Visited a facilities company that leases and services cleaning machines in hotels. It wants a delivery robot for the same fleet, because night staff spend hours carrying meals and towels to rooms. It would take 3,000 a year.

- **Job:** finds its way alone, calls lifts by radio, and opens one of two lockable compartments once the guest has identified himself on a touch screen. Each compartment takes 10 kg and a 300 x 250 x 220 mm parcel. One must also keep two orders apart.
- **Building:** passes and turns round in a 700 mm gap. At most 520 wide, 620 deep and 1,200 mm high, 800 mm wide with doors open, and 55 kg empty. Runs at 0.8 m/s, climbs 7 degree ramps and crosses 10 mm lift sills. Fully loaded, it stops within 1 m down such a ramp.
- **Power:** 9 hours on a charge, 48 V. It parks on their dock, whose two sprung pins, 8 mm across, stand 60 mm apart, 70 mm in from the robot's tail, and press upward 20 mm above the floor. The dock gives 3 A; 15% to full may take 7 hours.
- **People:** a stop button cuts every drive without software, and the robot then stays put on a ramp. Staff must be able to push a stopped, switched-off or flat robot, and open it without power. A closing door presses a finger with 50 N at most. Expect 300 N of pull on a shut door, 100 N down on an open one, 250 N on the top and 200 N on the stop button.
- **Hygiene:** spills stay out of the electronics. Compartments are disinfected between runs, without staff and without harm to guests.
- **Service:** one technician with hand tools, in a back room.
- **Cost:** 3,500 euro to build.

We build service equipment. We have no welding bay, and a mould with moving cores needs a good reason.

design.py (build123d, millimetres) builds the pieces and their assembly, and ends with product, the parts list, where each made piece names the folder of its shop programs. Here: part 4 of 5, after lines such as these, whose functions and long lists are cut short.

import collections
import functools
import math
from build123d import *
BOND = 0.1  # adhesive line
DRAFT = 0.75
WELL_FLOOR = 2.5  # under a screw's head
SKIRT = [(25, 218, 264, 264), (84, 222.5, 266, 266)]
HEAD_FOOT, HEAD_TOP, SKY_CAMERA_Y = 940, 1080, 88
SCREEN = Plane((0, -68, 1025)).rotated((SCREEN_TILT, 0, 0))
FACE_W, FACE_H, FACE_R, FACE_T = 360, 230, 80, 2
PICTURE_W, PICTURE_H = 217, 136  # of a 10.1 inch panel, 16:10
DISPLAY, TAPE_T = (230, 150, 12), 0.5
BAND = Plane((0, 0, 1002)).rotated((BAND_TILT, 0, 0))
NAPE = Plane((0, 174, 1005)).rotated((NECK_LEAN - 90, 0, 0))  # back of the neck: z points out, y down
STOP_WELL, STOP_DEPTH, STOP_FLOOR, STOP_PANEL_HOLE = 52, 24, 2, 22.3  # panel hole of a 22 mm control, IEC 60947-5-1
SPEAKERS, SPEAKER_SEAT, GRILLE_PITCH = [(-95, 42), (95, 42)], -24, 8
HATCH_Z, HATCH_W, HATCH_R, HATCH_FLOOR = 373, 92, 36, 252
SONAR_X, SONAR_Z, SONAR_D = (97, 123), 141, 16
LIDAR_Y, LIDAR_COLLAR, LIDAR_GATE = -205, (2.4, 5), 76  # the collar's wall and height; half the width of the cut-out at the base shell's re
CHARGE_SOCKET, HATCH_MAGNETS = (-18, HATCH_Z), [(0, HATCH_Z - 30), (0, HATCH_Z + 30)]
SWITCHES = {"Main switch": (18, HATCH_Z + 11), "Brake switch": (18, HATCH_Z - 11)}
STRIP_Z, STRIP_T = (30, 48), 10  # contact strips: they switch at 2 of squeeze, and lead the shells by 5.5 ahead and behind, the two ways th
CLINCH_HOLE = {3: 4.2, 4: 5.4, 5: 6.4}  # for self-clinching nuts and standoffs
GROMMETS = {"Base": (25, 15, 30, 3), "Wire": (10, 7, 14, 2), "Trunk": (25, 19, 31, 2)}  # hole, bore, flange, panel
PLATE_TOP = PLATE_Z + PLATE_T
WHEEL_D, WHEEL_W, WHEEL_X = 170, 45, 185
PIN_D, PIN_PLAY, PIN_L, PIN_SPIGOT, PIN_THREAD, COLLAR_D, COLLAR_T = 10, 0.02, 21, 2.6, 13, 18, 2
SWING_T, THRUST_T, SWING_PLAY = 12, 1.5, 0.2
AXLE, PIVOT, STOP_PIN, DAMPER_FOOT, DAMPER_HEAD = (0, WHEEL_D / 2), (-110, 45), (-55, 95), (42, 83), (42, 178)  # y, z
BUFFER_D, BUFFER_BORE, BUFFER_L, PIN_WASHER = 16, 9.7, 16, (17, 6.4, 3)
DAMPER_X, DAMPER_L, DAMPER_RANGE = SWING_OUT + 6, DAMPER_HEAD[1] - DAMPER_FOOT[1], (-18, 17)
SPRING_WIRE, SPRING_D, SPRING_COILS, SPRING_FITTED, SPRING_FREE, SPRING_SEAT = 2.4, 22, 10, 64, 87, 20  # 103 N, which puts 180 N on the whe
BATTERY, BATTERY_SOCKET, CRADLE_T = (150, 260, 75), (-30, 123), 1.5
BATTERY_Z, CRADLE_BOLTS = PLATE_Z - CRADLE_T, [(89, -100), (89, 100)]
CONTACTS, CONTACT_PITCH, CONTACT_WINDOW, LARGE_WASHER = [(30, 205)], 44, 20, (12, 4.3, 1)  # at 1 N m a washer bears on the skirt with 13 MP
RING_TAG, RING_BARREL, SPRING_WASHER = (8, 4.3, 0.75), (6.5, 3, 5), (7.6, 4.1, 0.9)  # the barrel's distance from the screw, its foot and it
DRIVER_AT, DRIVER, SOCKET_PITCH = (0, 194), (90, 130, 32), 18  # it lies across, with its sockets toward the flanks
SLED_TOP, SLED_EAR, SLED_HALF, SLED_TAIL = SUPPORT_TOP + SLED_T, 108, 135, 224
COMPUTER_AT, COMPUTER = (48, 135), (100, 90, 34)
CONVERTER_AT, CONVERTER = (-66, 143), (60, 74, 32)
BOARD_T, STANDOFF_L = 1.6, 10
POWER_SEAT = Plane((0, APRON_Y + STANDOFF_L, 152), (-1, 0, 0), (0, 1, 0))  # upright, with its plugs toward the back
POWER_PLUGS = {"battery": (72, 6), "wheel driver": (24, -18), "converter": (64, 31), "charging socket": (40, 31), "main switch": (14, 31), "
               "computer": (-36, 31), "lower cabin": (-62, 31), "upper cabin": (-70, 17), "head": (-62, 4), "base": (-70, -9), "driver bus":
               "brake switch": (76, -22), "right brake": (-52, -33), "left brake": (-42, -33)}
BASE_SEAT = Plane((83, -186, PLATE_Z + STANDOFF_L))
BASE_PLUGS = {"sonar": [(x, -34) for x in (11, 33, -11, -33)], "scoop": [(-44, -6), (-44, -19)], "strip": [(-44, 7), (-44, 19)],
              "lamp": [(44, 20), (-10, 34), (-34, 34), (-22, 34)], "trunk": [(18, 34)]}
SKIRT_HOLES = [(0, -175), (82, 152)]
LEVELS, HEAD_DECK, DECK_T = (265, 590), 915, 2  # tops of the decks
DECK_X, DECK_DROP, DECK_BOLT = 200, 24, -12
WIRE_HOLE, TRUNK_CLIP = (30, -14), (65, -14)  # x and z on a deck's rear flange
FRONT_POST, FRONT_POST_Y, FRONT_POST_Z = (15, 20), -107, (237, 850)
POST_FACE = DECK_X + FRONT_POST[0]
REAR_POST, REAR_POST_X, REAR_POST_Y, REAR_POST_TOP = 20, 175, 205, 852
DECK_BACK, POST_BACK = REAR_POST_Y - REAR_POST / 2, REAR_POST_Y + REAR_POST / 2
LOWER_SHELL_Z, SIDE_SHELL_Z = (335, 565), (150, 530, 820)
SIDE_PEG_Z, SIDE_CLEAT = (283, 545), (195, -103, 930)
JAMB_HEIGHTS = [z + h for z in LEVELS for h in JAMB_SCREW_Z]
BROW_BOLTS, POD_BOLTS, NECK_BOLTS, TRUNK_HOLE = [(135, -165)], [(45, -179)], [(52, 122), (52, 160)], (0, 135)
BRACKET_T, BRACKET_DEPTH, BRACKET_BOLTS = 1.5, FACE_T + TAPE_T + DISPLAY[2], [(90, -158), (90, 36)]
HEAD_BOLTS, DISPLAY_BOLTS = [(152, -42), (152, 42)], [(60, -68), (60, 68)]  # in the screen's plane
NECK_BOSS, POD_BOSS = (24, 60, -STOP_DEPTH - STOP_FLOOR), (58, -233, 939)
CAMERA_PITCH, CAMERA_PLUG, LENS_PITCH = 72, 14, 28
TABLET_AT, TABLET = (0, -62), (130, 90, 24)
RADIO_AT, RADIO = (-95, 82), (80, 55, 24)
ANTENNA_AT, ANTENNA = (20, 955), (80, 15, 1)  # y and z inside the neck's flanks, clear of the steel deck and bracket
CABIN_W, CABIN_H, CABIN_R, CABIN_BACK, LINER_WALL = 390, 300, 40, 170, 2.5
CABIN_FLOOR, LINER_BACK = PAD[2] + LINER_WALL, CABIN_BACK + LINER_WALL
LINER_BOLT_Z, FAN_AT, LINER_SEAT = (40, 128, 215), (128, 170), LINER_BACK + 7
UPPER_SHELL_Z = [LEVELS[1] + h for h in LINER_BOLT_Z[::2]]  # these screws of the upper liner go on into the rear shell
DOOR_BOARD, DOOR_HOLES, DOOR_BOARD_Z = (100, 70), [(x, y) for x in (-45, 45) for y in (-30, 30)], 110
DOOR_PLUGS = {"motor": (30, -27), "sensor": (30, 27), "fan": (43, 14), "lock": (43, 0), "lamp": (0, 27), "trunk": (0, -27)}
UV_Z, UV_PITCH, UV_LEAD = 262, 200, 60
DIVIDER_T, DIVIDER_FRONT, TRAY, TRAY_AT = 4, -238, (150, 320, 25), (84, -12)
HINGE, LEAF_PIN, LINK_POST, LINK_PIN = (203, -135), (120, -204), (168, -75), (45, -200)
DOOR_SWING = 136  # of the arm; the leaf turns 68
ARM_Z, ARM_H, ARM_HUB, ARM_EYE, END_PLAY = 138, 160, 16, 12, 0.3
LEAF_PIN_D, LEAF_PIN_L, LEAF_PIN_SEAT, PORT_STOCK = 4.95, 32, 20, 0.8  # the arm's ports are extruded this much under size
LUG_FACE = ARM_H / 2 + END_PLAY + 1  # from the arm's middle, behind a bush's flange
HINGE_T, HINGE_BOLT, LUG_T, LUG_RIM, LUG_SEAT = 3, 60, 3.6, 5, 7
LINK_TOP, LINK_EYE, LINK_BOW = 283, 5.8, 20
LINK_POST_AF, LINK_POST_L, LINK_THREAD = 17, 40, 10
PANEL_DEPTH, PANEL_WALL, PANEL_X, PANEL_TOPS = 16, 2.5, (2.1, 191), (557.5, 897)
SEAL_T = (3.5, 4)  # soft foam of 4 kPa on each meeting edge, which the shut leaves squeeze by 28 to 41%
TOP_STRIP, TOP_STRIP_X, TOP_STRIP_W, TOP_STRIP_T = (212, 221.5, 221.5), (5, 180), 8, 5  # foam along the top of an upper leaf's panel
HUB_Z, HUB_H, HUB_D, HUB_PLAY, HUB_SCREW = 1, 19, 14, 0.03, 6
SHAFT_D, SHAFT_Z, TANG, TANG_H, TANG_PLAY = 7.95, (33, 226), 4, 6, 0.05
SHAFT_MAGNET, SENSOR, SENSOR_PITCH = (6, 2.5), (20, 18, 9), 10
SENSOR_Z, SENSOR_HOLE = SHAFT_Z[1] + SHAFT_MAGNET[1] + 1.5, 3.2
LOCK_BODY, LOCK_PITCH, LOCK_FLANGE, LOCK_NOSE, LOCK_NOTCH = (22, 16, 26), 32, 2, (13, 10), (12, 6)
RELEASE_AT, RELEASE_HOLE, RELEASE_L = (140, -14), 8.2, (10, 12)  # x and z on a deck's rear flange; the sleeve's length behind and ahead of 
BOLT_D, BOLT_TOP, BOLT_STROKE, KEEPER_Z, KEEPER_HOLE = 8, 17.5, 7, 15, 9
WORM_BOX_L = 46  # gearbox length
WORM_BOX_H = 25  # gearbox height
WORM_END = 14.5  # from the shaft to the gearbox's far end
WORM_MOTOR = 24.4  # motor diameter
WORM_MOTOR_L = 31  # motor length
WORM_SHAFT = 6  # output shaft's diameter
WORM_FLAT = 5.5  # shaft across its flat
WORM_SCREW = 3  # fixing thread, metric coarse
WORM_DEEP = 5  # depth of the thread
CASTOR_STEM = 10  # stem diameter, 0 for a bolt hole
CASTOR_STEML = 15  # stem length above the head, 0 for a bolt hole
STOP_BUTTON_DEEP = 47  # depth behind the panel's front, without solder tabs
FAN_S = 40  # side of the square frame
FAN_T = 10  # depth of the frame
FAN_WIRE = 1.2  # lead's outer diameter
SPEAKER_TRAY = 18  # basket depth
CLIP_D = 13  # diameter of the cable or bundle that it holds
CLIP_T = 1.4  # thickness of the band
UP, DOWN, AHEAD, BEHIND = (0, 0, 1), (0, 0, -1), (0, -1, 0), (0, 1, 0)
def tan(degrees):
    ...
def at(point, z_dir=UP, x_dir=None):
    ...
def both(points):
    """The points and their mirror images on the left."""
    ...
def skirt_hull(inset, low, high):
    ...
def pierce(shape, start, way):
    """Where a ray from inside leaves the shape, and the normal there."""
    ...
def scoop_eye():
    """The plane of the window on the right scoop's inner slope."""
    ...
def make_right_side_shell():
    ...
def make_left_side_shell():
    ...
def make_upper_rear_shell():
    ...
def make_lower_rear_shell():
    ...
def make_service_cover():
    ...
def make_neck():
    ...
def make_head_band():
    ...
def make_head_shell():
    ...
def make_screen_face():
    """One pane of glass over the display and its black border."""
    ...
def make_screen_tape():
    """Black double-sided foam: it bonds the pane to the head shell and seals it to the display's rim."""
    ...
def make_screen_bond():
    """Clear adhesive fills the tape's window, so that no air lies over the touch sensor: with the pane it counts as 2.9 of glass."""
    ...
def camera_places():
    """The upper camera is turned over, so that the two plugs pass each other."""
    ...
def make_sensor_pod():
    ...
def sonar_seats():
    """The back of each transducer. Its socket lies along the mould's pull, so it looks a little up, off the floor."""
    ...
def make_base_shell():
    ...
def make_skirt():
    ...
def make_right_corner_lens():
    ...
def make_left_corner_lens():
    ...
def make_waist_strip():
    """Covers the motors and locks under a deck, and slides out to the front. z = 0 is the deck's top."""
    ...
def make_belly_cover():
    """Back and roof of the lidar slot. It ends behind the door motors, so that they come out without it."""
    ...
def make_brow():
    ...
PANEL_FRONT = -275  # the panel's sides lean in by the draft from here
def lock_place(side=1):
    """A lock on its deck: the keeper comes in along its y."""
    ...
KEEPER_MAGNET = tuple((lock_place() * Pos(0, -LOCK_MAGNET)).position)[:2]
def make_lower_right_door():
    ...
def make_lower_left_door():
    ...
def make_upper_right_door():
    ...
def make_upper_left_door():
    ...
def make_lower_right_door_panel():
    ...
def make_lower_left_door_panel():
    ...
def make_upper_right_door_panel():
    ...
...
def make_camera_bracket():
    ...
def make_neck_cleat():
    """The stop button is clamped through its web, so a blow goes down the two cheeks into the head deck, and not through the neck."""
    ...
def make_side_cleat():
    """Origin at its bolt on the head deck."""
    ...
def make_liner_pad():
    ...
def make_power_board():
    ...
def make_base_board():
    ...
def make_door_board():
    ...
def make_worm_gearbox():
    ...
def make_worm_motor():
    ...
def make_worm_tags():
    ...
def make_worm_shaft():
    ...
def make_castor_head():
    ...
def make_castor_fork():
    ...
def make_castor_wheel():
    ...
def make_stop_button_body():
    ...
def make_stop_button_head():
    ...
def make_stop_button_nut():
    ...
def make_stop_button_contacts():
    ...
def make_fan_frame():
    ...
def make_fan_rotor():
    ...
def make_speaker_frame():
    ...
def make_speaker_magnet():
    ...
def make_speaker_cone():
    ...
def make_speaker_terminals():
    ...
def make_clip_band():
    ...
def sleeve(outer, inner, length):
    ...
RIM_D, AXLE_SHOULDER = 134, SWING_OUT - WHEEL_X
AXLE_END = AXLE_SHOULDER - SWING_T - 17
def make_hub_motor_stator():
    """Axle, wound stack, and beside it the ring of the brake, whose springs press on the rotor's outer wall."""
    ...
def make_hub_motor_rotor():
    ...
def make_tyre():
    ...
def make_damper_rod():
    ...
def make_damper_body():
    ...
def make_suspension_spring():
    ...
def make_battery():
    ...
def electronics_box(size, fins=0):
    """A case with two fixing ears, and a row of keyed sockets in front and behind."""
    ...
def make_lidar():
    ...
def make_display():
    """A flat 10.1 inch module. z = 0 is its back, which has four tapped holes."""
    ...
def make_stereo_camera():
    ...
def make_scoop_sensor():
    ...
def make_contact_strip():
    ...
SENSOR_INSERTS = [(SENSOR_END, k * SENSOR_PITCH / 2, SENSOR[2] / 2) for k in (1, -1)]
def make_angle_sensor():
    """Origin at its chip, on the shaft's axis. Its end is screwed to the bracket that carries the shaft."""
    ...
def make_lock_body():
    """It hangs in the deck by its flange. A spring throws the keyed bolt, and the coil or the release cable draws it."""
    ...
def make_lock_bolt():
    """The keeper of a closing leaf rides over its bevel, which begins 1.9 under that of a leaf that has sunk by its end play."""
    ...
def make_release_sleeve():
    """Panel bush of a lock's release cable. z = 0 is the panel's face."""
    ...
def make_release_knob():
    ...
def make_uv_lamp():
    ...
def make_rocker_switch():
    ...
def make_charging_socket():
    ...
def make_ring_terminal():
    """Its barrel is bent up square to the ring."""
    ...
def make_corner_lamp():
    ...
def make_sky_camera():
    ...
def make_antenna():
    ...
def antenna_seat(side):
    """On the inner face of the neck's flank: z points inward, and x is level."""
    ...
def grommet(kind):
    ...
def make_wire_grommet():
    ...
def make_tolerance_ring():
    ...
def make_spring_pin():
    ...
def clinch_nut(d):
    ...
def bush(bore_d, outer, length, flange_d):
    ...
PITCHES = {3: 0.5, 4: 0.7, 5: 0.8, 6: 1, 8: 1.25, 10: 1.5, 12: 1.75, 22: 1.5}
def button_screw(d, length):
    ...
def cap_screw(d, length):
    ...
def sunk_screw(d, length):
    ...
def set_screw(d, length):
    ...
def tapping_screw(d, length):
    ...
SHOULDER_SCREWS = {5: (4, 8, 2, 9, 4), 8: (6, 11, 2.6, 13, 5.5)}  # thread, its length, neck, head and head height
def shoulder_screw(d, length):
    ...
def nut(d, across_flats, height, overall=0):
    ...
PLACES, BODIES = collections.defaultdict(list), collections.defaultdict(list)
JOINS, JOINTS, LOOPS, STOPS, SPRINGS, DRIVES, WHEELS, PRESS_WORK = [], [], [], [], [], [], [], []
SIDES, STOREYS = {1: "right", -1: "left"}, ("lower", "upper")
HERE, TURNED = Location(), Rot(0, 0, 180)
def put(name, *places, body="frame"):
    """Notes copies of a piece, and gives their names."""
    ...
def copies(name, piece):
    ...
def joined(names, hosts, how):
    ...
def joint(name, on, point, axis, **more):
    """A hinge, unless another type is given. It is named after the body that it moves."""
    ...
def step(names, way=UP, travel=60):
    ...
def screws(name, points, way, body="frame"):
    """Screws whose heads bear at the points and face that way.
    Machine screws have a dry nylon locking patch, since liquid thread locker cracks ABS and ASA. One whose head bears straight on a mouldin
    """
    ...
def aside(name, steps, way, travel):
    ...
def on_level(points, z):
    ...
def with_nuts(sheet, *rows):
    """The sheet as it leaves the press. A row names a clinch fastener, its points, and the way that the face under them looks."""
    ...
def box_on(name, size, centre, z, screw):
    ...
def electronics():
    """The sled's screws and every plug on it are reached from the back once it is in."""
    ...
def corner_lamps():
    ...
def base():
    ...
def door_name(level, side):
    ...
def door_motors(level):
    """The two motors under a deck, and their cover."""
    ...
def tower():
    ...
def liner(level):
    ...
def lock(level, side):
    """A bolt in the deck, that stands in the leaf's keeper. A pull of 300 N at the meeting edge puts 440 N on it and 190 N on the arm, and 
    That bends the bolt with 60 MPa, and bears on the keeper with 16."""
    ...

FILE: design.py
def door(level, side):
    """A leaf with its arm, bracket, sensor and link. It slides in as one, and the dog's tang enters the coupling disc's slot."""
    z, name, out = LEVELS[level], door_name(level, side), (side, 0, 0)
    leaf, link, flip = name + " leaf", name + " link", HERE if side > 0 else Rot(0, 180, 0)

    def spot(point, height):
        return Vector(side * point[0], point[1], z + height)

    def bushes(kind, point, host, body):
        return [step(joined(put(kind, at(spot(point, ARM_Z - k * LUG_FACE), (0, 0, k)), body=body), host, "press"), (0, 0, k), 10) for k in (1, -1)]
    inner, bracket = put(name.capitalize() + " panel", HERE, body=leaf), put("Hinge bracket", Pos(0, 0, z + ARM_Z) * flip)
    arm, shaft = put("Door arm", Pos(spot(HINGE, ARM_Z)) * flip, body=name), put("Door shaft", Pos(spot(HINGE, 0)), body=name)
    ring, pin_z = put("Tolerance ring", Pos(spot(HINGE, SHAFT_Z[0] + 0.5)), body=name), (ARM_H + LEAF_PIN_L) / 2 - LEAF_PIN_SEAT
    seal = Pos(side * PANEL_X[0], PANEL_FRONT) * Rot(0, 0, -side * DRAFT) * Plane.YZ.offset(-side * SEAL_T[level] / 2).location
    top = Pos(0, PANEL_FRONT, PANEL_TOPS[1]) * Rot(-DRAFT, 0, 0) * Pos(0, -PANEL_FRONT, TOP_STRIP_T / 2)
    past_post = [[side * 41, 0, 0], [0, 0, 20]] if level else [[side * 53, 0, 0]]
    joint(name, "frame", spot(HINGE, ARM_Z), (0, 0, side), range=[0, DOOR_SWING], after={name + " bolt": BOLT_STROKE})
    joint(leaf, name, spot(LEAF_PIN, ARM_Z), (0, 0, side))
    joint(link, "frame", spot(LINK_POST, LINK_TOP - 3), (0, 0, side))
    LOOPS.append({"between": [leaf, link], "at": list(spot(LINK_PIN, LINK_TOP - 3)), "axis": list(UP)})
    return [
        step(put("Link post", Pos(spot(LINK_POST, LINK_TOP)) * Rot(0, 0, 30)), DOWN),
        screws("Button screw M5x12", [spot(LINK_POST, LINK_TOP + LINK_POST_L + DECK_T)], UP),
        step(put("Drive hub", at(spot(HINGE, HUB_Z), UP, out), body=name), UP, 20),
        screws("Set screw M3x4", [spot((HINGE[0] + WORM_FLAT - WORM_SHAFT / 2 + 4, HINGE[1]), HUB_Z + HUB_SCREW)], out, name),
        step(put("Coupling disc", Pos(spot(HINGE, 0)), body=name), UP, 20),
        {"group": name + " bracket", "steps": [
            step(bracket),
            *bushes("Shaft bush", HINGE, bracket, "frame"),
            step(put("Angle sensor", at(spot(HINGE, SENSOR_Z), UP, out)), (-side, 0, 0), 30),
            screws("Button screw M3x8", [spot(p, ARM_Z + p[2]) for p in sensor_seats()], out)]},
        {"group": name, "steps": [
            step(inner),
            step(joined(put(name.capitalize(), HERE, body=leaf), inner, "glue"), AHEAD, 160),  # on its two pegs, clamped in a nest until cured
            step(joined(put(STOREYS[level].capitalize() + " door seal", seal, body=leaf), inner, "glue"), (-side, 0, 0), 20),
            *([step(joined(put("Door top strip", top * flip, body=leaf), inner, "glue"), BEHIND)] if level else []),
            *bushes("Leaf bush", LEAF_PIN, inner, leaf),
            step(joined(put("Link nut", Pos(spot(LINK_PIN, LINK_TOP)), body=leaf), inner, "press"), UP, 20),
            step(joined(put("Magnet", at(spot(KEEPER_MAGNET, KEEPER_Z - 1.5)), body=leaf), inner, "glue"), DOWN, 20),
            step(arm, BEHIND, 120),
            *[{"put": put("Leaf pin", Pos(spot(LEAF_PIN, ARM_Z + k * pin_z)), body=name), "path": [[0, 0, k * 27], [0, 90, 0]]} for k in (1, -1)],
            screws("Set screw M3x4", [spot((LEAF_PIN[0], LEAF_PIN[1] + LEAF_PIN_D / 2 + 4), ARM_Z + k * LEAF_SCREW_Z) for k in (1, -1)], BEHIND, name),
            step([f"@{name} bracket"], BEHIND),
            step(shaft, DOWN, 270),
            step(joined(ring, shaft, "press"), DOWN, 20),  # a spring grip, meant to slip at SLIP_TORQUE
            step(joined(put("Drive dog", Pos(spot(HINGE, 0)), body=name), ring, "press"), DOWN, 30),
            step(joined(put("Spring pin", at(spot((HINGE[0], HINGE[1] + ARM_HUB / 2), ARM_Z), BEHIND), body=name), arm, "press"), BEHIND, 50),
            step(joined(put("Shaft magnet", Pos(spot(HINGE, SHAFT_Z[1])), body=name), shaft, "glue"), BEHIND),
            step(put("Guide link", Pos(spot(LINK_POST, LINK_TOP - 3)) * flip, body=link), DOWN, 20),
            step(put("Link screw", at(spot(LINK_PIN, LINK_TOP), DOWN), body=leaf), DOWN, 25)]},
        {**step(["@" + name], AHEAD, 220), "aside": {BODIES[name + " bolt"][0]: [0, 0, -BOLT_STROKE]}},
        screws("Button screw M4x10", [spot((POST_FACE + HINGE_T, FRONT_POST_Y), ARM_Z + k * HINGE_BOLT) for k in (-1, 1)], out),
        {"put": put("Link screw", at(spot(LINK_POST, LINK_TOP), DOWN)), "path": [[0, 0, -25], [0, -53, 0], *past_post, [0, 70, 0], [side * 40, 0, 0]]}]  # driven with the leaf swung open


def loose_fittings(level):
    """The trays are lifted over the locks' bolts."""
    z, host = LEVELS[level], [f"Liner-{level + 1}"]
    divider = [] if level else put("Divider", Pos(0, 0, z) * Plane.YZ.location)
    trays = put("Tray", *[Pos(x, y, z + CABIN_FLOOR) for x, y in both([TRAY_AT])])
    return [{"put": joined(names, host, "rests"), "path": [[0, 0, lift], [0, -460, 0]]} for names, lift in ((divider, 3), (trays, BOLT_TOP)) if names]


def pod():
    cameras = [Plane(place) for place in camera_places()]
    return [*aside("pod", [
        step(put("Camera bracket", HERE)),
        *[step(put("Stereo camera", seat.location), seat.z_dir, 30) for seat in cameras],
        *[screws("Button screw M3x6", [seat.from_local_coords(p) for p in both([(CAMERA_PITCH / 2, 0, -BRACKET_T)])], -seat.z_dir) for seat in cameras],
        step(put("Sensor pod", HERE), AHEAD, 80),
        screws("Tapping screw 2.9x9.5", [(x, y + BRACKET_T, z) for x, y, z in both([POD_BOSS])], BEHIND)], AHEAD, 120),
        screws("Button screw M4x6", on_level(both(POD_BOLTS), HEAD_DECK + BRACKET_T), UP),
        step(put("Brow", HERE), DOWN, 70),
        screws("Button screw M4x6", on_level(both(BROW_BOLTS), HEAD_DECK - DECK_T - WELL_FLOOR), DOWN)]


def cabin_screws(name, points, way, travel):
    """Screws that are driven in a cabin. They come in through its mouth, while the leaves stand open."""
    leaves = {copy: [side * CABIN_W, -CABIN_W, 0] for level in (0, 1) for side in SIDES for part in ("", " leaf", " link") for copy in BODIES[door_name(level, side) + part]}
    return {"put": put(name, *[at(p, way) for p in points]), "path": [list(Vector(way) * travel), [0, -460, 0]], "aside": leaves}


def side_shell(side):
    inward, foot = (-side, 0, 0), Vector(side * CLEAT_BOLT[0], CLEAT_BOLT[1], HEAD_DECK)
    cleat = with_nuts(put("Side cleat", at(foot, UP, (side, 0, 0))), ("nut M4", [foot + (0, 0, BRACKET_T)], UP))
    return [*aside(f"{SIDES[side]} flank", [
        step(put(SIDES[side].capitalize() + " side shell", HERE)),
        step(cleat, inward),
        screws("Tapping screw 4.2x13", [(side * (SIDE_CLEAT[0] - BRACKET_T), *SIDE_CLEAT[1:])], inward)], (side, 0, 0), 100),
        screws("Tapping screw 4.2x32", [(side * (REAR_POST_X - REAR_POST / 2), REAR_POST_Y, z) for z in SIDE_SHELL_Z], inward),
        cabin_screws("Tapping screw 3.5x25", [(side * DECK_X, FRONT_POST_Y, z) for z in JAMB_HEIGHTS], inward, 60),
        cabin_screws("Button screw M4x6", [foot - (0, 0, DECK_T)], DOWN, 70)]


def head():
    """Shell, display and pane are one lid. Its four screws are driven up through the upper cabin's ceiling."""
    out, shell = SCREEN.z_dir, put("Head shell", HERE)

    def under_desk(spots):
        return [SCREEN.from_local_coords((u, v, -BRACKET_DEPTH - DECK_T)) for u, v in both(spots)]
    return [
        *box_on("Screen computer", TABLET, TABLET_AT, HEAD_DECK, "Button screw M4x6"),
        *box_on("Lift radio", RADIO, RADIO_AT, HEAD_DECK, "Button screw M4x6"),
        step(joined(put("Head band", HERE), ["Neck-1"], "glue"), BAND.z_dir, 100),
        *aside("head lid", [
            step(with_nuts(put("Head bracket", HERE), ("nut M4", on_level(both(BRACKET_BOLTS), HEAD_DECK + DECK_T), UP))),
            step(display := put("Display", SCREEN.offset(-BRACKET_DEPTH).location), out),
            screws("Button screw M3x6", under_desk(DISPLAY_BOLTS), -out),
            step(shell, out, 100),
            screws("Tapping screw 3.5x9.5", under_desk(HEAD_BOLTS), -out),
            step(joined(put("Sky camera", Pos(0, SKY_CAMERA_Y, HEAD_TOP)), shell, "glue"), UP, 30),
            step(tape := joined(put("Screen tape", SCREEN.offset(-FACE_T - TAPE_T).location), shell, "glue"), out, 30),
            step(joined(put("Screen bond", SCREEN.offset(-FACE_T - TAPE_T).location), display, "glue"), out, 30),
            step(joined(put("Screen face", SCREEN.offset(-FACE_T).location), tape, "glue"), out, 30)], UP, 160),
        cabin_screws("Button screw M4x8", on_level(both(BRACKET_BOLTS), HEAD_DECK - DECK_T), DOWN, 70)]


def back():
    def hatch_spot(spot, way=BEHIND, depth=0):
        return at((spot[0], HATCH_FLOOR - depth, spot[1]), way, (1, 0, 0))
    shell, cover = put("Lower rear shell", HERE), put("Service cover", HERE, body="service cover")
    fixed, carried = [put("Magnet", *[hatch_spot(p, way) for p in HATCH_MAGNETS], body=body) for way, body in ((AHEAD, "frame"), (BEHIND, "service cover"))]
    joint("service cover", "frame", (0, HATCH_FLOOR, HATCH_Z), BEHIND, type="slide", range=[0, 40], loose=True)  # no track: it sticks by two pairs of magnets and is pulled off
    lenses = [(name, facing, (facing * Pos(side, -1)).position) for side, name in ((1, "Right corner lens"), (-1, "Left corner lens")) for facing in (HERE, TURNED)]
    switches = [copy for name, spot in SWITCHES.items() for copy in put(name, hatch_spot(spot))]
    return [
        step(put("Upper rear shell", HERE), BEHIND, 120),
        cabin_screws("Tapping screw 4.2x60", both([(REAR_POST_X, CABIN_BACK, z) for z in UPPER_SHELL_Z]), AHEAD, 70),
        *aside("lower back", [
            step(shell),
            step(joined(fixed, shell, "glue") + joined(switches, shell, "snap") + put("Charging socket", hatch_spot(CHARGE_SOCKET)), BEHIND),
            step(put("Thin nut M8", hatch_spot(CHARGE_SOCKET, AHEAD, 2)), AHEAD)], BEHIND, 100),
        screws("Cap screw M5x12", both([(REAR_POST_X, POST_BACK + WELL_FLOOR, z) for z in LOWER_SHELL_Z]), BEHIND),
        *aside("service cover", [step(cover), step(joined(carried, cover, "glue"), AHEAD, 20)], BEHIND, 40),
        *[step(joined(put(name, facing), ["Skirt-1"], "glue"), way, 80) for name, facing, way in lenses]]


def build_order():
    steps = [*base(), *tower(),
             *liner(0), *lock(0, 1), *lock(0, -1), *door_motors(1), *loose_fittings(0), *door(0, 1), *door(0, -1),
             *liner(1), *lock(1, 1), *lock(1, -1), *pod(), *loose_fittings(1), *door(1, 1), *door(1, -1),
             *side_shell(1), *side_shell(-1), *head(), *electronics(), *back()]
    return PRESS_WORK + steps


# ---- Harness
RED = "red plastic"


def cable(d, *corners, finish="black rubber", start_on="frame", bend=3.3):
    """Straight runs between the corners, bent at a radius of so many diameters. Its start and first bend move with start_on."""
    points = [Vector(p) for p in corners]
    ways = [(q - p).normalized() for p, q in zip(points, points[1:])]
    through = [(start_on, points[0], ways[0])]
    for p, a, b in zip(points[1:], ways, ways[1:]):
        reach = bend * d * tan(a.get_angle(b) / 2)
        body = start_on if len(through) == 1 else "frame"
        through += [(body, p - a * reach, a), (body, p + b * reach, b)]
    return {"d": d, "finish": finish, "through": [[body, list(p), list(way)] for body, p, way in [*through, ("frame", points[-1], ways[-1])]]}


def into_box(size, centre, floor, k, end, lead=18):
    """The last two corners of a cable that is plugged into socket k at the front (-1) or back (1) of a box."""
    x, y, z = centre[0] + SOCKET_PITCH * (k - (size[0] // 20 - 1) / 2), centre[1] + end * (size[1] / 2 - 4), floor + size[2] / 2
    return Vector(x, y + end * lead, z), Vector(x, y, z)


def into_driver(k, side, lead):
    """The same for the wheel driver, which lies across."""
    return [Vector(DRIVER_AT) + (-p.Y, p.X, p.Z) for p in into_box(DRIVER, (0, 0), PLATE_TOP, k, -side, lead)]


def from_power(plug, behind, pole=0):
    """The first corners of a cable that leaves a plug of the power board toward the back."""
    start = POWER_SEAT.from_local_coords((POWER_PLUGS[plug][0] - pole, POWER_PLUGS[plug][1], BOARD_T))
    return [start, Vector(start.X, behind, start.Z)]


def into_base(plug, k, z):
    """The last corners of a cable that comes down from the height z to a plug of the base board."""
    end = BASE_SEAT.from_local_coords((*BASE_PLUGS[plug][k], BOARD_T))
    return level_with(end, z), end


def level_with(point, z):
    return Vector(point.X, point.Y, z)


def through_clip(start, dx, dy, end):
    """Up from the last corner of start, and through the middle deck's clip to the height end."""
    spot = Vector(TRUNK_CLIP[0] + dx, DECK_BACK + CLIP_T + CLIP_D / 2 + dy)
    return [*start, level_with(start[-1], 430), level_with(spot, 540), level_with(spot, end)]


def sensor_cables():
    """What the base board reads and lights."""
    eye, strip, (front_hole, rear_hole) = scoop_eye().origin, sum(STRIP_Z) / 2, map(Vector, SKIRT_HOLES)
    strip_y = pierce(skirt_hull(-BOND, *STRIP_Z), (0, 0, strip), BEHIND)[0].Y
    cables = [cable(2.5, (0, -strip_y, strip), level_with(front_hole, strip), level_with(front_hole, 106), *into_base("strip", 0, 106)),
              cable(2.5, (0, strip_y, strip), (0, 245, strip), *[level_with(rear_hole + (0, 4), z) for z in (strip, 116)], *into_base("strip", 1, 116))]
    for k, (x, y, z) in enumerate(seat.position for seat in sonar_seats()):
        cables.append(cable(2.5, (x, y, z), (x, -233, z), *into_base("sonar", k, z)))
    for k, x in enumerate((eye.X, -eye.X)):
        cables.append(cable(2.5, (x, eye.Y, eye.Z), (x, -205, eye.Z), (x, -205, 130), *into_base("scoop", k, 130)))
    for k, lamp in enumerate(corner_lamps()):
        start, bend = [(lamp * Pos(0, 0, -depth)).position for depth in (4, 16)]
        between_channels = [(math.copysign(70, bend.X), 140, 121)] if bend.Y > 0 else []
        cables.append(cable(3, start, bend, level_with(bend, 121), *between_channels, *into_base("lamp", k, 121)))
    return cables


def power_cables():
    """Each bend begins beyond its plug. What runs forward from the power board goes round the apron's ends."""
    def round_apron(start, x, y):
        return [*start, (x, start[1].Y, start[1].Z), (x, y, start[1].Z)]

    def computer(k, lead):
        return into_box(COMPUTER, COMPUTER_AT, SLED_TOP, k, 1, lead)
    pack, feed, trunk = Vector(*BATTERY_SOCKET, BATTERY_Z + BATTERY[2] / 2 + 6), from_power("battery", 238), from_power("base", 232)
    cables = [cable(6, *round_apron(feed, -112, pack.Y), level_with(pack, feed[0].Z), pack, finish=RED),
              cable(4.5, *round_apron(trunk, 114, 150), *into_base("trunk", 0, trunk[0].Z)),
              cable(4, (31, LIDAR_Y, 172), (60, LIDAR_Y, 172), (100, -140, 172), (100, 212, 172), *computer(4, 36)),
              cable(3.5, *from_power("charging socket", 222), (CHARGE_SOCKET[0], 222, HATCH_Z), (CHARGE_SOCKET[0], HATCH_FLOOR - 13, HATCH_Z)),
              cable(4.5, *from_power("converter", 226), *into_box(CONVERTER, CONVERTER_AT, SLED_TOP, 1, 1, 50)),
              cable(4.5, *from_power("computer", 220), *computer(1, 44))]
    for d, name, behind, plug in ((6, "wheel driver", 238, into_driver(3, -1, 46)), (3, "driver bus", 221, into_driver(3, 1, 44))):
        start = from_power(name, behind)
        cables.append(cable(d, *start, (plug[0].X, behind, start[1].Z), *plug))
    for side in SIDES:
        plug = into_driver(0, side, 45)
        cables.append(cable(6, (side * (WHEEL_X + AXLE_END), *AXLE), (side * 92, *AXLE), (side * 92, 0, 140), level_with(plug[0], 133), *plug, start_on=f"{SIDES[side]} swing arm"))
        (x, y), riser, colour = CONTACTS[0], Vector(SKIRT_HOLES[1]) + (4 * side, -2), RED if side > 0 else "black rubber"
        barrel, start = Vector(side * x + RING_BARREL[0], y, SKIRT[0][0] + sum(RING_BARREL[1:])), from_power("charging contacts", 228 - 1.5 * side, 2 * side)
        cables.append(cable(2.5, *round_apron(start, 98 - 1.5 * side, 172), level_with(riser, start[1].Z), level_with(riser, 52 - 3 * side), level_with(barrel, 52 - 3 * side), barrel, finish=colour))
        for (name, spot), behind in zip(SWITCHES.items(), (224, 227)):
            tag = Vector(spot[0] + 3.5 * side, HATCH_FLOOR - 17, spot[1])
            cables.append(cable(2, *from_power(name.lower(), behind, 2 * side), (tag.X, behind, tag.Z), tag, finish=RED))
        start, cores = from_power(f"{SIDES[side]} brake", 213), [p + (0, 4.5) for p in into_driver(0, side, 28)]  # the brake's pair branches off in the motor's plug
        cables.append(cable(2.5, *start, (cores[0].X, start[1].Y, start[1].Z), *cores))
    return cables


def cabin_cables(level):
    z, behind = LEVELS[level], LINER_BACK + 13

    def plug(name, side=1, pole=0, lead=20):
        x, h = DOOR_PLUGS[name]
        return [Vector(side * x + pole, LINER_SEAT + BOARD_T + out, z + DOOR_BOARD_Z + h) for out in (lead, 0)]

    def under_deck(x, y, end):
        """Back under the deck, and out through a grommet in its rear flange."""
        hole = z + WIRE_HOLE[1]
        return [(0.8 * x, y, z - 4.5), (0.8 * x, 150, z - 4.5), (x, 182, hole), (x, end[0].Y, hole), *end]
    trunk = plug("trunk", lead=38 + 6 * level)
    start = from_power(f"{STOREYS[level]} cabin", trunk[0].Y)
    riser = through_clip(start, 0, -1.6, z + 20) if level else [*start, level_with(start[-1], z + 20)]
    cables = [cable(4.5, *riser, *trunk),
              cable(3, (UV_LEAD, CABIN_BACK, z + UV_Z), (UV_LEAD, behind, z + UV_Z), (UV_LEAD, behind, z + 210), *plug("lamp"))]
    for side in SIDES:
        low, tag = z - DECK_T - WORM_BOX_H / 2, HINGE[0] + WORM_END - WORM_BOX_L - WORM_MOTOR_L - 8
        for pole, colour in ((1, RED), (-1, "black rubber")):
            y, end = HINGE[1] + pole * 0.33 * WORM_MOTOR, plug("motor", side, 1.25 * side * pole, 24)
            cables.append(cable(1.6, (side * tag, y, low), (side * (tag - 15), y, low), *under_deck(side * (WIRE_HOLE[0] + 2 + 1.25 * pole), y, end), finish=colour))
        coil, pull = [[level_with((lock_place(side) * Pos(side * u, LOCK_BODY[1] / 2 + run)).position, low) for run in (0, 12)] for u in (3, -3)]
        cables.append(cable(3, *coil, *under_deck(side * (WIRE_HOLE[0] - 4), -160, plug("lock", side, lead=30))))
        sleeve_end = Vector(side * RELEASE_AT[0], DECK_BACK - RELEASE_L[1], z + RELEASE_AT[1])
        cables.append(cable(3, *pull, *[(pull[1].X, y, z - 8.5) for y in (-160, 40)], sleeve_end - (0, 60), sleeve_end, finish="grey plastic", bend=6))  # Bowden cable of the release
        x, y, top = side * HINGE[0], HINGE[1], z + SENSOR_Z + SENSOR[2]
        high = top + 16
        cables.append(cable(2.2, (x, y, top), (x, y, high), (side * (POST_FACE + 3), y, high), (side * (POST_FACE + 3), -93, high), (side * 203, -88, high),
                            (side * 203, behind, high), (side * 80, behind, high), (side * 80, behind, z + 210), *plug("sensor", side)))
        lead = Vector(side * FAN_AT[0], LINER_SEAT + FAN_T - FAN_WIRE / 2, z + FAN_AT[1] - FAN_S / 2)
        cables.append(cable(2.4, lead, lead - (0, 0, 20), *plug("fan", side)))
    return cables


def up_the_trunk(start, dx, dy):
    """Behind the cabins, over the upper liner and through the head deck's grommet."""
    x, y, gap = TRUNK_HOLE[0] + dx, TRUNK_HOLE[1] + dy, LINER_BACK + 11 + dy
    return [*through_clip(start, dx, dy, 740), (x, gap, 805), (x, gap, HEAD_DECK - 16), (x, y, HEAD_DECK - 16), (x, y, HEAD_DECK + 25)]


def head_cables():
    def computer(k, end=1):
        plug = into_box(TABLET, TABLET_AT, HEAD_DECK, k, end, 12)
        return [plug[0] + (0, end * 22, 13), *plug]  # through the windows of the head bracket
    link, radio = into_box(COMPUTER, COMPUTER_AT, SLED_TOP, 2, 1, 40), into_box(RADIO, RADIO_AT, HEAD_DECK, 3, -1, 12)
    screen = [SCREEN.from_local_coords((0, 0, -BRACKET_DEPTH - depth)) for depth in (0, 25)]
    cables = [cable(4.5, *up_the_trunk(from_power("head", 231), 2.4, 2.6), *computer(3)),
              cable(4.5, *up_the_trunk(link[::-1], -2.4, 2.6), *computer(2)),
              cable(3, *radio[::-1], *computer(0)),
              cable(3, (0, SKY_CAMERA_Y, HEAD_TOP - 12), (0, SKY_CAMERA_Y, 1040), (27, 60, HEAD_DECK + 30), *computer(4)),
              cable(3, *screen, (-9, -135, 960), *computer(2, -1))]
    for k, seat in enumerate(camera_places()):
        cables.append(cable(3, (seat * Pos(CAMERA_PLUG, 0)).position, (seat * Pos(CAMERA_PLUG, 0, -15)).position, *computer(3 + k, -1)))
    for side in SIDES:
        button = NAPE.offset(8 - STOP_DEPTH - STOP_BUTTON_DEEP)
        for pole, dx, dy, ends in ((4, 3.2, -3.6, [(5, 28), (5, 14)]), (8, 4, -1.4, [(20, 32), (20, -30), (5, -30), (5, -14)])):
            cables.append(cable(1.6, *up_the_trunk(from_power("stop button", 216, side * pole), side * dx, dy), *[button.from_local_coords((side * u, v)) for u, v in ends], finish=RED))
        cone = NAPE.location * Pos(*SPEAKERS[side > 0], SPEAKER_SEAT - 0.8)
        for pole, colour in ((3, RED), (-3, "black rubber")):
            tags = [(cone * Pos(pole, -22.5, -SPEAKER_TRAY - depth)).position for depth in (1.5, 25)]
            cables.append(cable(1.4, *tags, (side * 45 + pole / 3, 50, HEAD_DECK + 30), *computer(5 if side > 0 else 1), finish=colour))
        feed = [(antenna_seat(side) * Pos(0, 0, ANTENNA[2] + run)).position for run in (0, 30)]
        cables.append(cable(1.4, *feed, (side * 90, -100, HEAD_DECK + 12), *computer(5 if side > 0 else 0, -1)))
    return cables


# ---- The product
WHITE, BLUE = "#f2f2f0 paint", "#3a55c8 plastic"
HUB_MOTOR = "brushless hub motor 170 x 45, 48 V 100 W, 5 N m, with spring-applied 5 N m brake, bearings, Hall sensors and 1024-line encoder"
DAMPER = f"coil-over oil damper, {DAMPER_L} between eyes, {DAMPER_RANGE[1] - DAMPER_RANGE[0]} stroke, with spring {SPRING_WIRE} x {SPRING_D} x {SPRING_FREE} of {SPRING_COILS} active coils"
CASTOR = "swivel castor, stem or bolt hole 50 x 18, M10 x 15, 40 kg"
DOOR_MOTOR = "worm gear motor 12 V 6 rpm, 1.5 N m, 46 x 32, shaft 6 mm"
LOCK = f"solenoid bolt lock 12 V 2 A for pulses of 0.5 s, with conical pole and thermal cut-out, bevelled {BOLT_D} mm bolt, {BOLT_STROKE} stroke, locked by its spring without power, with reed door contact and eye for a release cable"
RELEASE = "Bowden pull with twist-lock knob, M8 x 1 panel bush, 3 mm conduit"
FAN = "axial fan 40 x 40 x 10, 12 V, 11 m3/h"
SPEAKER = "full-range loudspeaker 52 x 52 x 32, 4 ohm, 5 W"
STOP_BUTTON = "emergency stop button 22 mm, 30 mm head, twist release, 2 NC"
BUSH = ("filled pa6 with solid lubricant", "dark grey plastic")
COMPOSITE = ("mild steel strip with sintered bronze and PTFE lining", "tin-plated steel")
PAYLOAD = 10  # kg in each cabin


def thread(male, d, start, end, spot=(0, 0)):
    x, y, *_ = spot
    return {"male": male, "d": d, "pitch": PITCHES[d], "from": [x, y, start], "to": [x, y, end]}


def unit(name, material, finish, grams, *threads):
    return {"bought": name, "material": material, "finish": finish, "grams": grams, "threads": list(threads)}


def bought_shoulder_screw(d, length, grams):
    m, long, neck = SHOULDER_SCREWS[d][:3]
    return unit(f"shoulder screw {d} x {length}, M{m}, {'ISO 7379, ' if d > 5 else ''}12.9", "alloy steel 12.9", "blackened steel", grams, thread(True, m, -neck, -long))


def bought_grommet(kind, grams):
    hole, inner, _, t = GROMMETS[kind]
    return {**unit(f"rubber grommet for a {hole} mm hole, {hole} x {inner}, {t} mm panel", "rubber", "black rubber", grams), "flexible": True}


def doors(levels, angle):
    return {door_name(level, side): angle for level in levels for side in SIDES}


def past_bolts(angle):
    """One leaf after the other: its bolt is drawn, the leaf goes to this angle, and the bolt springs back."""
    return [{"move": move, "seconds": 0.1} for door in doors([1, 0], angle) for move in ({door + " bolt": BOLT_STROKE}, {door: angle}, {door + " bolt": 0})]


if __name__ == "__main__":
    order = build_order()
    assembly = Compound(children=[
        *copies("Bottom plate", make_bottom_plate()),  # Bottom plate
        *copies("Drive channel", make_drive_channel()),  # Drive channel
        *copies("Pivot cheek", make_pivot_cheek()),  # Pivot cheek
        *copies("Swing arm", make_swing_arm()),  # Swing arm
        *copies("Suspension pin", make_suspension_pin()),  # Suspension pin
        *copies("Battery cradle", make_battery_cradle()),  # Battery cradle

        *copies("Battery clamp", make_battery_clamp()),  # Battery clamp
        *copies("Battery pad", make_battery_pad()),  # Battery pad
        *copies("Support plate", make_support_plate()),  # Support plate
        *copies("Electronics sled", make_electronics_sled()),  # Electronics sled
        *copies("Lidar bracket", make_lidar_bracket()),  # Lidar bracket
        *copies("Deck spacer", make_deck_spacer()),  # Deck spacer
        *copies("Rear post", make_rear_post()),  # Rear post
        *copies("Front post", make_front_post()),  # Front post
        *copies("Deck", make_deck()),  # Deck
        *copies("Head deck", make_head_deck()),  # Head deck
        *copies("Head bracket", make_head_bracket()),  # Head bracket
        *copies("Camera bracket", make_camera_bracket()),  # Camera bracket
        *copies("Neck cleat", make_neck_cleat()),  # Neck cleat
        *copies("Side cleat", make_side_cleat()),  # Side cleat
        *copies("Charging contact", make_charging_contact()),  # Charging contact
        *copies("Skirt", make_skirt()),  # Skirt
        *copies("Right corner lens", make_right_corner_lens()),  # Right corner lens
        *copies("Left corner lens", make_left_corner_lens()),  # Left corner lens
        *copies("Base shell", make_base_shell()),  # Base shell
        *copies("Belly cover", make_belly_cover()),  # Belly cover
        *copies("Waist strip", make_waist_strip()),  # Waist strip
        *copies("Brow", make_brow()),  # Brow
        *copies("Right side shell", make_right_side_shell()),  # Right side shell
        *copies("Left side shell", make_left_side_shell()),  # Left side shell
        *copies("Lower rear shell", make_lower_rear_shell()),  # Lower rear shell
        *copies("Upper rear shell", make_upper_rear_shell()),  # Upper rear shell
        *copies("Service cover", make_service_cover()),  # Service cover
        *copies("Neck", make_neck()),  # Neck
        *copies("Head band", make_head_band()),  # Head band
        *copies("Head shell", make_head_shell()),  # Head shell
        *copies("Screen tape", make_screen_tape()),  # Screen tape
        *copies("Sensor pod", make_sensor_pod()),  # Sensor pod
        *copies("Liner", make_liner()),  # Liner
        *copies("Liner pad", make_liner_pad()),  # Liner pad
        *copies("Lock cover", make_lock_cover()),  # Lock cover
        *copies("Divider", make_divider()),  # Divider
        *copies("Tray", make_tray()),  # Tray
        *copies("Lower right door", make_lower_right_door()),  # Lower right door
        *copies("Lower left door", make_lower_left_door()),  # Lower left door
        *copies("Upper right door", make_upper_right_door()),  # Upper right door
        *copies("Upper left door", make_upper_left_door()),  # Upper left door
        *copies("Lower right door panel", make_lower_right_door_panel()),  # Lower right door panel
        *copies("Lower left door panel", make_lower_left_door_panel()),  # Lower left door panel
        *copies("Upper right door panel", make_upper_right_door_panel()),  # Upper right door panel
        *copies("Upper left door panel", make_upper_left_door_panel()),  # Upper left door panel
        *copies("Lower door seal", make_lower_door_seal()),  # Lower door seal
        *copies("Upper door seal", make_upper_door_seal()),  # Upper door seal
        *copies("Door top strip", make_door_top_strip()),  # Door top strip
        *copies("Door arm", make_door_arm()),  # Door arm
        *copies("Guide link", make_guide_link()),  # Guide link
        *copies("Hinge bracket", make_hinge_bracket()),  # Hinge bracket
        *copies("Door shaft", make_door_shaft()),  # Door shaft
        *copies("Link post", make_link_post()),  # Link post
        *copies("Link nut", make_link_nut()),  # Link nut
        *copies("Drive dog", make_drive_dog()),  # Drive dog
        *copies("Coupling disc", make_coupling_disc()),  # Coupling disc
        *copies("Drive hub", make_drive_hub()),  # Drive hub
        *copies("Leaf pin", make_leaf_pin()),  # Leaf pin
        *copies("Power board", make_power_board()),  # Power board
        *copies("Base board", make_base_board()),  # Base board
        *copies("Door board", make_door_board()),  # Door board
        *copies("Hub motor stator", make_hub_motor_stator()),  # Hub motor stator
        *copies("Hub motor rotor", make_hub_motor_rotor()),  # Hub motor rotor
        *copies("Tyre", make_tyre()),  # Tyre
        *copies("Damper rod", make_damper_rod()),  # Damper rod
        *copies("Damper body", make_damper_body()),  # Damper body
        *copies("Suspension spring", make_suspension_spring()),  # Suspension spring
        *copies("Castor head", make_castor_head()),  # Castor head
        *copies("Castor fork", make_castor_fork()),  # Castor fork
        *copies("Castor wheel", make_castor_wheel()),  # Castor wheel
        *copies("Door gearbox", make_worm_gearbox()),  # Door gearbox
        *copies("Door motor", make_worm_motor()),  # Door motor
        *copies("Door motor tags", make_worm_tags()),  # Door motor tags
        *copies("Door motor shaft", make_worm_shaft()),  # Door motor shaft
        *copies("Angle sensor", make_angle_sensor()),  # Angle sensor
        *copies("Shaft magnet", sleeve(SHAFT_MAGNET[0], 0, SHAFT_MAGNET[1])),  # Shaft magnet
        *copies("Lock body", make_lock_body()),  # Lock body
        *copies("Lock bolt", make_lock_bolt()),  # Lock bolt
        *copies("Release sleeve", make_release_sleeve()),  # Release sleeve
        *copies("Release knob", make_release_knob()),  # Release knob
        *copies("Battery", make_battery()),  # Battery
        *copies("Wheel driver", electronics_box(DRIVER, 9)),  # Wheel driver
        *copies("Navigation computer", electronics_box(COMPUTER, 9)),  # Navigation computer
        *copies("Converter", electronics_box(CONVERTER, 5)),  # Converter
        *copies("Screen computer", electronics_box(TABLET, 13)),  # Screen computer
        *copies("Lift radio", electronics_box(RADIO)),  # Lift radio
        *copies("Antenna", make_antenna()),  # Antenna
        *copies("Display", make_display()),  # Display
        *copies("Screen face", make_screen_face()),  # Screen face
        *copies("Screen bond", make_screen_bond()),  # Screen bond
        *copies("Lidar", make_lidar()),  # Lidar
        *copies("Stereo camera", make_stereo_camera()),  # Stereo camera
        *copies("Sky camera", make_sky_camera()),  # Sky camera
        *copies("Ultrasonic sensor", sleeve(SONAR_D, 0, 10)),  # Ultrasonic sensor
        *copies("Scoop sensor", make_scoop_sensor()),  # Scoop sensor
        *copies("Contact strip", make_contact_strip()),  # Contact strip
        *copies("Corner lamp", make_corner_lamp()),  # Corner lamp
        *copies("UV lamp", make_uv_lamp()),  # UV lamp
        *copies("Fan frame", make_fan_frame()),  # Fan frame
        *copies("Fan rotor", make_fan_rotor()),  # Fan rotor
        *copies("Speaker frame", make_speaker_frame()),  # Speaker frame
        *copies("Speaker magnet", make_speaker_magnet()),  # Speaker magnet
        *copies("Speaker cone", make_speaker_cone()),  # Speaker cone
        *copies("Speaker terminals", make_speaker_terminals()),  # Speaker terminals
        *copies("Stop button body", make_stop_button_body()),  # Stop button body
        *copies("Stop button head", make_stop_button_head()),  # Stop button head
        *copies("Stop button nut", make_stop_button_nut()),  # Stop button nut
        *copies("Stop button contacts", make_stop_button_contacts()),  # Stop button contacts
        *copies("Main switch", make_rocker_switch()),  # Main switch
        *copies("Brake switch", make_rocker_switch()),  # Brake switch
        *copies("Charging socket", make_charging_socket()),  # Charging socket
        *copies("Thin nut M8", nut(8, 13, 4)),  # Thin nut M8
        *copies("Ring terminal", make_ring_terminal()),  # Ring terminal
        *copies("Magnet", sleeve(6, 0, 3)),  # Magnet
        *copies("Base grommet", grommet("Base")),  # Base grommet
        *copies("Wire grommet", make_wire_grommet()),  # Wire grommet
        *copies("Trunk grommet", grommet("Trunk")),  # Trunk grommet
        *copies("Trunk clip", make_clip_band()),  # Trunk clip
        *copies("Tolerance ring", make_tolerance_ring()),  # Tolerance ring
        *copies("Swing arm bush", bush(PIN_D, 12, 12, COLLAR_D)),  # Swing arm bush
        *copies("Thrust washer", sleeve(20, PIN_D + 0.1, THRUST_T)),  # Thrust washer
        *copies("Stop buffer", sleeve(BUFFER_D, BUFFER_BORE, BUFFER_L)),  # Stop buffer
        *copies("Pin washer", sleeve(*PIN_WASHER)),  # Pin washer
        *copies("Large washer", sleeve(*LARGE_WASHER)),  # Large washer
        *copies("Spring washer", sleeve(*SPRING_WASHER)),  # Spring washer
        *copies("Shaft bush", bush(8, 10, 5.5, 15)),  # Shaft bush
        *copies("Leaf bush", bush(5, 7, 5, 11)),  # Leaf bush
        *copies("Damper foot screw", shoulder_screw(8, 12)),  # Damper foot screw
        *copies("Damper head screw", shoulder_screw(8, 30)),  # Damper head screw
        *copies("Link screw", shoulder_screw(5, 6)),  # Link screw
        *copies("Clinch nut M3", clinch_nut(3)),  # Clinch nut M3
        *copies("Clinch nut M4", clinch_nut(4)),  # Clinch nut M4
        *copies("Clinch nut M5", clinch_nut(5)),  # Clinch nut M5
        *copies("Clinch stud", sleeve(4, 0, 10)),  # Clinch stud
        *copies("Clinch standoff", sleeve(CLINCH_HOLE[3], 3, STANDOFF_L)),  # Clinch standoff
        *copies("Spring pin", make_spring_pin()),  # Spring pin
        *copies("Lock nut M4", nut(4, 7, 3.2, 5)),  # Lock nut M4
        *copies("Lock nut M6", nut(6, 10, 5.2, 7)),  # Lock nut M6
        *copies("Lock nut M10", nut(10, 16, 8.4, 11.4)),  # Lock nut M10
        *copies("Lock nut M12", nut(12, 18, 10.8, 14.4)),  # Lock nut M12
        *copies("Button screw M3x6", button_screw(3, 6)),  # Button screw M3x6
        *copies("Button screw M3x8", button_screw(3, 8)),  # Button screw M3x8
        *copies("Button screw M4x6", button_screw(4, 6)),  # Button screw M4x6
        *copies("Button screw M4x8", button_screw(4, 8)),  # Button screw M4x8
        *copies("Button screw M4x10", button_screw(4, 10)),  # Button screw M4x10
        *copies("Button screw M4x16", button_screw(4, 16)),  # Button screw M4x16
        *copies("Button screw M4x35", button_screw(4, 35)),  # Button screw M4x35
        *copies("Button screw M5x8", button_screw(5, 8)),  # Button screw M5x8
        *copies("Button screw M5x12", button_screw(5, 12)),  # Button screw M5x12
        *copies("Button screw M5x20", button_screw(5, 20)),  # Button screw M5x20
        *copies("Button screw M5x25", button_screw(5, 25)),  # Button screw M5x25
        *copies("Button screw M6x12", button_screw(6, 12)),  # Button screw M6x12
        *copies("Button screw M6x16", button_screw(6, 16)),  # Button screw M6x16
        *copies("Cap screw M5x12", cap_screw(5, 12)),  # Cap screw M5x12
        *copies("Set screw M3x4", set_screw(3, 4)),  # Set screw M3x4
        *copies("Sunk screw M3x10", sunk_screw(3, 10)),  # Sunk screw M3x10
        *copies("Sunk screw M4x10", sunk_screw(4, 10)),  # Sunk screw M4x10
        *copies("Tapping screw 2.9x9.5", tapping_screw(2.9, 9.5)),  # Tapping screw 2.9x9.5
        *copies("Tapping screw 2.9x16", tapping_screw(2.9, 16)),  # Tapping screw 2.9x16
        *copies("Tapping screw 3.5x9.5", tapping_screw(3.5, 9.5)),  # Tapping screw 3.5x9.5
        *copies("Tapping screw 3.5x25", tapping_screw(3.5, 25)),  # Tapping screw 3.5x25
        *copies("Tapping screw 4.2x13", tapping_screw(4.2, 13)),  # Tapping screw 4.2x13
        *copies("Tapping screw 4.2x32", tapping_screw(4.2, 32)),  # Tapping screw 4.2x32
        *copies("Tapping screw 4.2x60", tapping_screw(4.2, 60)),  # Tapping screw 4.2x60
    ])
    product = {
        "name": "Hotel delivery robot",
        "yearly": 3000,
        "pieces": {
            "Bottom plate": {"folder": "bottom_plate", "material": "structural steel S355", "finish": "zinc steel"},
            "Drive channel": {"folder": "drive_channel", "material": "structural steel S355", "finish": "zinc steel"},
            "Pivot cheek": {"folder": "pivot_cheek", "material": "structural steel S355", "finish": "zinc steel"},
            "Swing arm": {"folder": "swing_arm", "material": "mild steel S235", "finish": "zinc steel"},
            "Suspension pin": {"folder": "suspension_pin", "material": "stainless steel 303", "finish": "stainless steel"},
            "Battery cradle": {"folder": "battery_cradle", "material": "structural steel S355", "finish": "zinc steel"},
            "Battery clamp": {"folder": "battery_clamp", "material": "structural steel S355", "finish": "zinc steel"},
            "Battery pad": {"folder": "battery_pad", "material": "foam", "finish": "black rubber"},
            "Support plate": {"folder": "support_plate", "material": "aluminium 5052-H32", "finish": "aluminium"},
            "Electronics sled": {"folder": "electronics_sled", "material": "aluminium 5052-H32", "finish": "aluminium"},
            "Lidar bracket": {"folder": "lidar_bracket", "material": "steel DC01", "finish": "zinc steel"},
            "Deck spacer": {"folder": "deck_spacer", "material": "aluminium 6061-T6", "finish": "aluminium"},
            "Rear post": {"folder": "rear_post", "material": "aluminium 6063-T6", "finish": "aluminium"},
            "Front post": {"folder": "front_post", "material": "aluminium 6063-T6", "finish": "aluminium"},
            "Deck": {"folder": "deck", "material": "structural steel S355", "finish": "zinc steel"},
            "Head deck": {"folder": "head_deck", "material": "structural steel S355", "finish": "zinc steel"},
            "Head bracket": {"folder": "head_bracket", "material": "structural steel S355", "finish": "zinc steel"},
            "Camera bracket": {"folder": "camera_bracket", "material": "steel DC01", "finish": "zinc steel"},
            "Neck cleat": {"folder": "neck_cleat", "material": "structural steel S355", "finish": "zinc steel"},
            "Side cleat": {"folder": "side_cleat", "material": "steel DC01", "finish": "zinc steel"},
            "Charging contact": {"folder": "charging_contact", "material": "brass C360", "finish": "nickel"},
            "Skirt": {"folder": "skirt", "material": "ABS", "finish": "black plastic"},
            "Right corner lens": {"folder": "right_corner_lens", "material": "PC", "finish": BLUE},
            "Left corner lens": {"folder": "left_corner_lens", "material": "PC", "finish": BLUE},
            "Base shell": {"folder": "base_shell", "material": "ABS", "finish": WHITE},
            "Belly cover": {"folder": "belly_cover", "material": "ABS", "finish": "#e6e6e4 plastic"},
            "Waist strip": {"folder": "waist_strip", "material": "ABS", "finish": "black plastic"},
            "Brow": {"folder": "brow", "material": "ASA", "finish": "#e6e6e4 plastic"},
            "Right side shell": {"folder": "right_side_shell", "material": "ABS", "finish": WHITE},
            "Left side shell": {"folder": "left_side_shell", "material": "ABS", "finish": WHITE},
            "Lower rear shell": {"folder": "lower_rear_shell", "material": "ABS", "finish": WHITE},
            "Upper rear shell": {"folder": "upper_rear_shell", "material": "ABS", "finish": WHITE},
            "Service cover": {"folder": "service_cover", "material": "ABS", "finish": WHITE},
            "Neck": {"folder": "neck", "material": "ABS", "finish": WHITE},
            "Head band": {"folder": "head_band", "material": "PC", "finish": "#8c8f96 plastic"},
            "Head shell": {"folder": "head_shell", "material": "ABS", "finish": WHITE},
            "Screen tape": {"folder": "screen_tape", "material": "foam", "finish": "black plastic"},
            "Sensor pod": {"folder": "sensor_pod", "material": "PC", "finish": "black plastic"},
            "Liner": {"folder": "liner", "material": "PP", "finish": "#e6e6e4 plastic"},  # a UV-stabilised food grade
            "Liner pad": {"folder": "liner_pad", "material": "rubber EPDM", "finish": "black rubber"},
            "Lock cover": {"folder": "lock_cover", "material": "TPE", "finish": "#e6e6e4 plastic"},
            "Divider": {"folder": "divider", "material": "ASA", "finish": "#e6e6e4 plastic"},
            "Tray": {"folder": "tray", "material": "PP", "finish": "#d2d2d0 plastic"},  # a UV-stabilised food grade
            "Lower right door": {"folder": "lower_right_door", "material": "ABS", "finish": WHITE},
            "Lower left door": {"folder": "lower_left_door", "material": "ABS", "finish": WHITE},
            "Upper right door": {"folder": "upper_right_door", "material": "ABS", "finish": WHITE},
            "Upper left door": {"folder": "upper_left_door", "material": "ABS", "finish": WHITE},
            "Lower right door panel": {"folder": "lower_right_door_panel", "material": "ASA", "finish": "#e6e6e4 plastic"},
            "Lower left door panel": {"folder": "lower_left_door_panel", "material": "ASA", "finish": "#e6e6e4 plastic"},
            "Upper right door panel": {"folder": "upper_right_door_panel", "material": "ASA", "finish": "#e6e6e4 plastic"},
            "Upper left door panel": {"folder": "upper_left_door_panel", "material": "ASA", "finish": "#e6e6e4 plastic"},
            "Lower door seal": {"folder": "lower_door_seal", "material": "foam", "finish": "black rubber"},
            "Upper door seal": {"folder": "upper_door_seal", "material": "foam", "finish": "black rubber"},
            "Door top strip": {"folder": "door_top_strip", "material": "foam", "finish": "black rubber"},
            "Door arm": {"folder": "door_arm", "material": "aluminium 6063-T6", "finish": WHITE},
            "Guide link": {"folder": "guide_link", "material": "PA6-GF30", "finish": "#e6e6e4 plastic"},
            "Hinge bracket": {"folder": "hinge_bracket", "material": "steel DC01", "finish": "zinc steel"},
            "Door shaft": {"folder": "door_shaft", "material": "stainless steel 303", "finish": "stainless steel"},
            "Link post": {"folder": "link_post", "material": "aluminium 6061-T6", "finish": "aluminium"},
            "Link nut": {"folder": "link_nut", "material": "stainless steel 303", "finish": "stainless steel"},
            "Drive dog": {"folder": "drive_dog", "material": "stainless steel 303", "finish": "stainless steel"},
            "Coupling disc": {"folder": "coupling_disc", "material": "brass C360", "finish": "brass"},
            "Drive hub": {"folder": "drive_hub", "material": "stainless steel 303", "finish": "stainless steel"},
            "Leaf pin": {"folder": "leaf_pin", "material": "stainless steel 303", "finish": "stainless steel"},
            "Power board": {"folder": "power_board", "material": "FR4", "finish": "green plastic"},
            "Base board": {"folder": "base_board", "material": "FR4", "finish": "green plastic"},
            "Door board": {"folder": "door_board", "material": "FR4", "finish": "green plastic"},
            "Hub motor stator": unit(HUB_MOTOR, "steel", "steel", 1800, thread(True, 12, AXLE_SHOULDER - 4, AXLE_END)),
            "Hub motor rotor": unit(HUB_MOTOR, "aluminium", "black paint", 1100),
            "Tyre": unit(HUB_MOTOR, "rubber", "black rubber", 420),
            "Damper rod": unit(DAMPER, "steel", "chrome", 28),
            "Damper body": unit(DAMPER, "aluminium", "black paint", 26),
            "Suspension spring": unit(DAMPER, "spring steel", "red paint", 32),
            "Castor head": unit(CASTOR, "zinc steel", "zinc steel", 37, thread(True, CASTOR_STEM, 0, CASTOR_STEML)),
            "Castor fork": unit(CASTOR, "zinc steel", "zinc steel", 57),
            "Castor wheel": unit(CASTOR, "rubber", "grey", 32),
            "Door gearbox": unit(DOOR_MOTOR, "zinc alloy", "zinc alloy", 95, *[thread(False, WORM_SCREW, 0, -WORM_DEEP, from_hinge(p)) for p in motor_seats()]),
            "Door motor": unit(DOOR_MOTOR, "nickel steel", "nickel", 52),
            "Door motor tags": unit(DOOR_MOTOR, "brass", "brass", 0.22),
            "Door motor shaft": unit(DOOR_MOTOR, "steel", "steel", 8.6),
            "Angle sensor": unit("on-axis magnetic angle sensor module, potted, 3.3 V 7 mA, analogue output with programmable zero", "pa6", "black plastic", 5,
                                 *[{"male": False, "d": 3, "pitch": PITCHES[3], "from": [x, y, z], "to": [x - 6, y, z]} for x, y, z in SENSOR_INSERTS]),
            "Shaft magnet": unit("encoder magnet 6 x 2.5, neodymium, diametrically magnetised", "neodymium", "nickel", 0.53),
            "Lock body": unit(LOCK, "zinc steel", "zinc steel", 42),
            "Lock bolt": unit(LOCK, "steel", "nickel", 8),
            "Release sleeve": unit(RELEASE, "brass", "nickel", 13, {**thread(True, 8, 0, -RELEASE_L[1]), "pitch": 1}),
            "Release knob": unit(RELEASE, "steel rod with a pa6 knob", "red plastic", 4),
            "Battery": unit("lithium-ion battery pack 48 V 12 Ah with protection board, fuse and thermistor", "lithium-ion cells in a plastic case", "#2a4f8f plastic", 4000),
            "Wheel driver": unit("dual servo driver for hub motors, 48 V, 2 x 15 A, CAN, with a 48 V brake output", "aluminium", "black paint", 420),
            "Navigation computer": unit("fanless navigation computer with inertial unit, CAN and RS485, 12 V 15 W", "aluminium", "aluminium", 450),
            "Converter": unit("DC-DC converter 48 V to 12 V, 10 A, with input lock-out", "aluminium", "aluminium", 260),
            "Screen computer": unit("screen computer with Wi-Fi, 4G and audio amplifier, 12 V 6 W", "aluminium", "aluminium", 280),
            "Lift radio": unit("lift-call radio module, 12 V 1 W", "abs", "dark grey plastic", 90),
            "Antenna": unit("self-adhesive antenna for Wi-Fi and 4G, 80 x 15 x 1, with coaxial lead", "FR4", "black plastic", 2.2),
            "Display": unit("touch display 10.1 inch, 1280 x 800, 12 V 5 W, for bonded cover glass to 3 mm", "glass", "#1f4fd8 plastic", 450, *[thread(False, 3, 0, 5, p) for p in both(DISPLAY_BOLTS)]),
            "Screen face": unit(f"toughened cover glass {FACE_W} x {FACE_H} x {FACE_T}, corners R{FACE_R}, ground edges", "glass", "clear", 387),
            "Screen bond": unit(f"optically clear acrylic adhesive film {PICTURE_W + 1} x {PICTURE_H + 1} x {TAPE_T}", "acrylic", "clear", 16),
            "Lidar": unit("scanning lidar, 12 V 2 W", "pc", "black plastic", 190, *[thread(False, 3, 0, 6, (x, y - LIDAR_Y)) for x, y in lidar_seats()]),
            "Stereo camera": unit("stereo depth camera module, USB, 5 V 1.5 W", "aluminium", "black plastic", 28, *[thread(False, 3, 0, 6, p) for p in both([(CAMERA_PITCH / 2, 0)])]),
            "Sky camera": unit("infrared ceiling camera module, USB, 5 V 0.7 W", "pc", "black plastic", 8),
            "Ultrasonic sensor": unit("sealed ultrasonic transducer 16 mm, 40 kHz", "aluminium", "black paint", 4),
            "Scoop sensor": unit("infrared distance sensor module 32 x 11, 5 V 20 mA", "pc", "black plastic", 1.5),
            "Contact strip": unit("rubber safety contact edge 18 x 10, self-adhesive, with lead", "rubber EPDM", "black rubber", 115),
            "Corner lamp": unit("blue indicator LED module 5 mm with resistor, 12 V 0.2 W", "pc", "clear", 0.5),
            "UV lamp": unit("UV-C LED lamp bar, 12 V 3 W", "aluminium", "aluminium", 45),
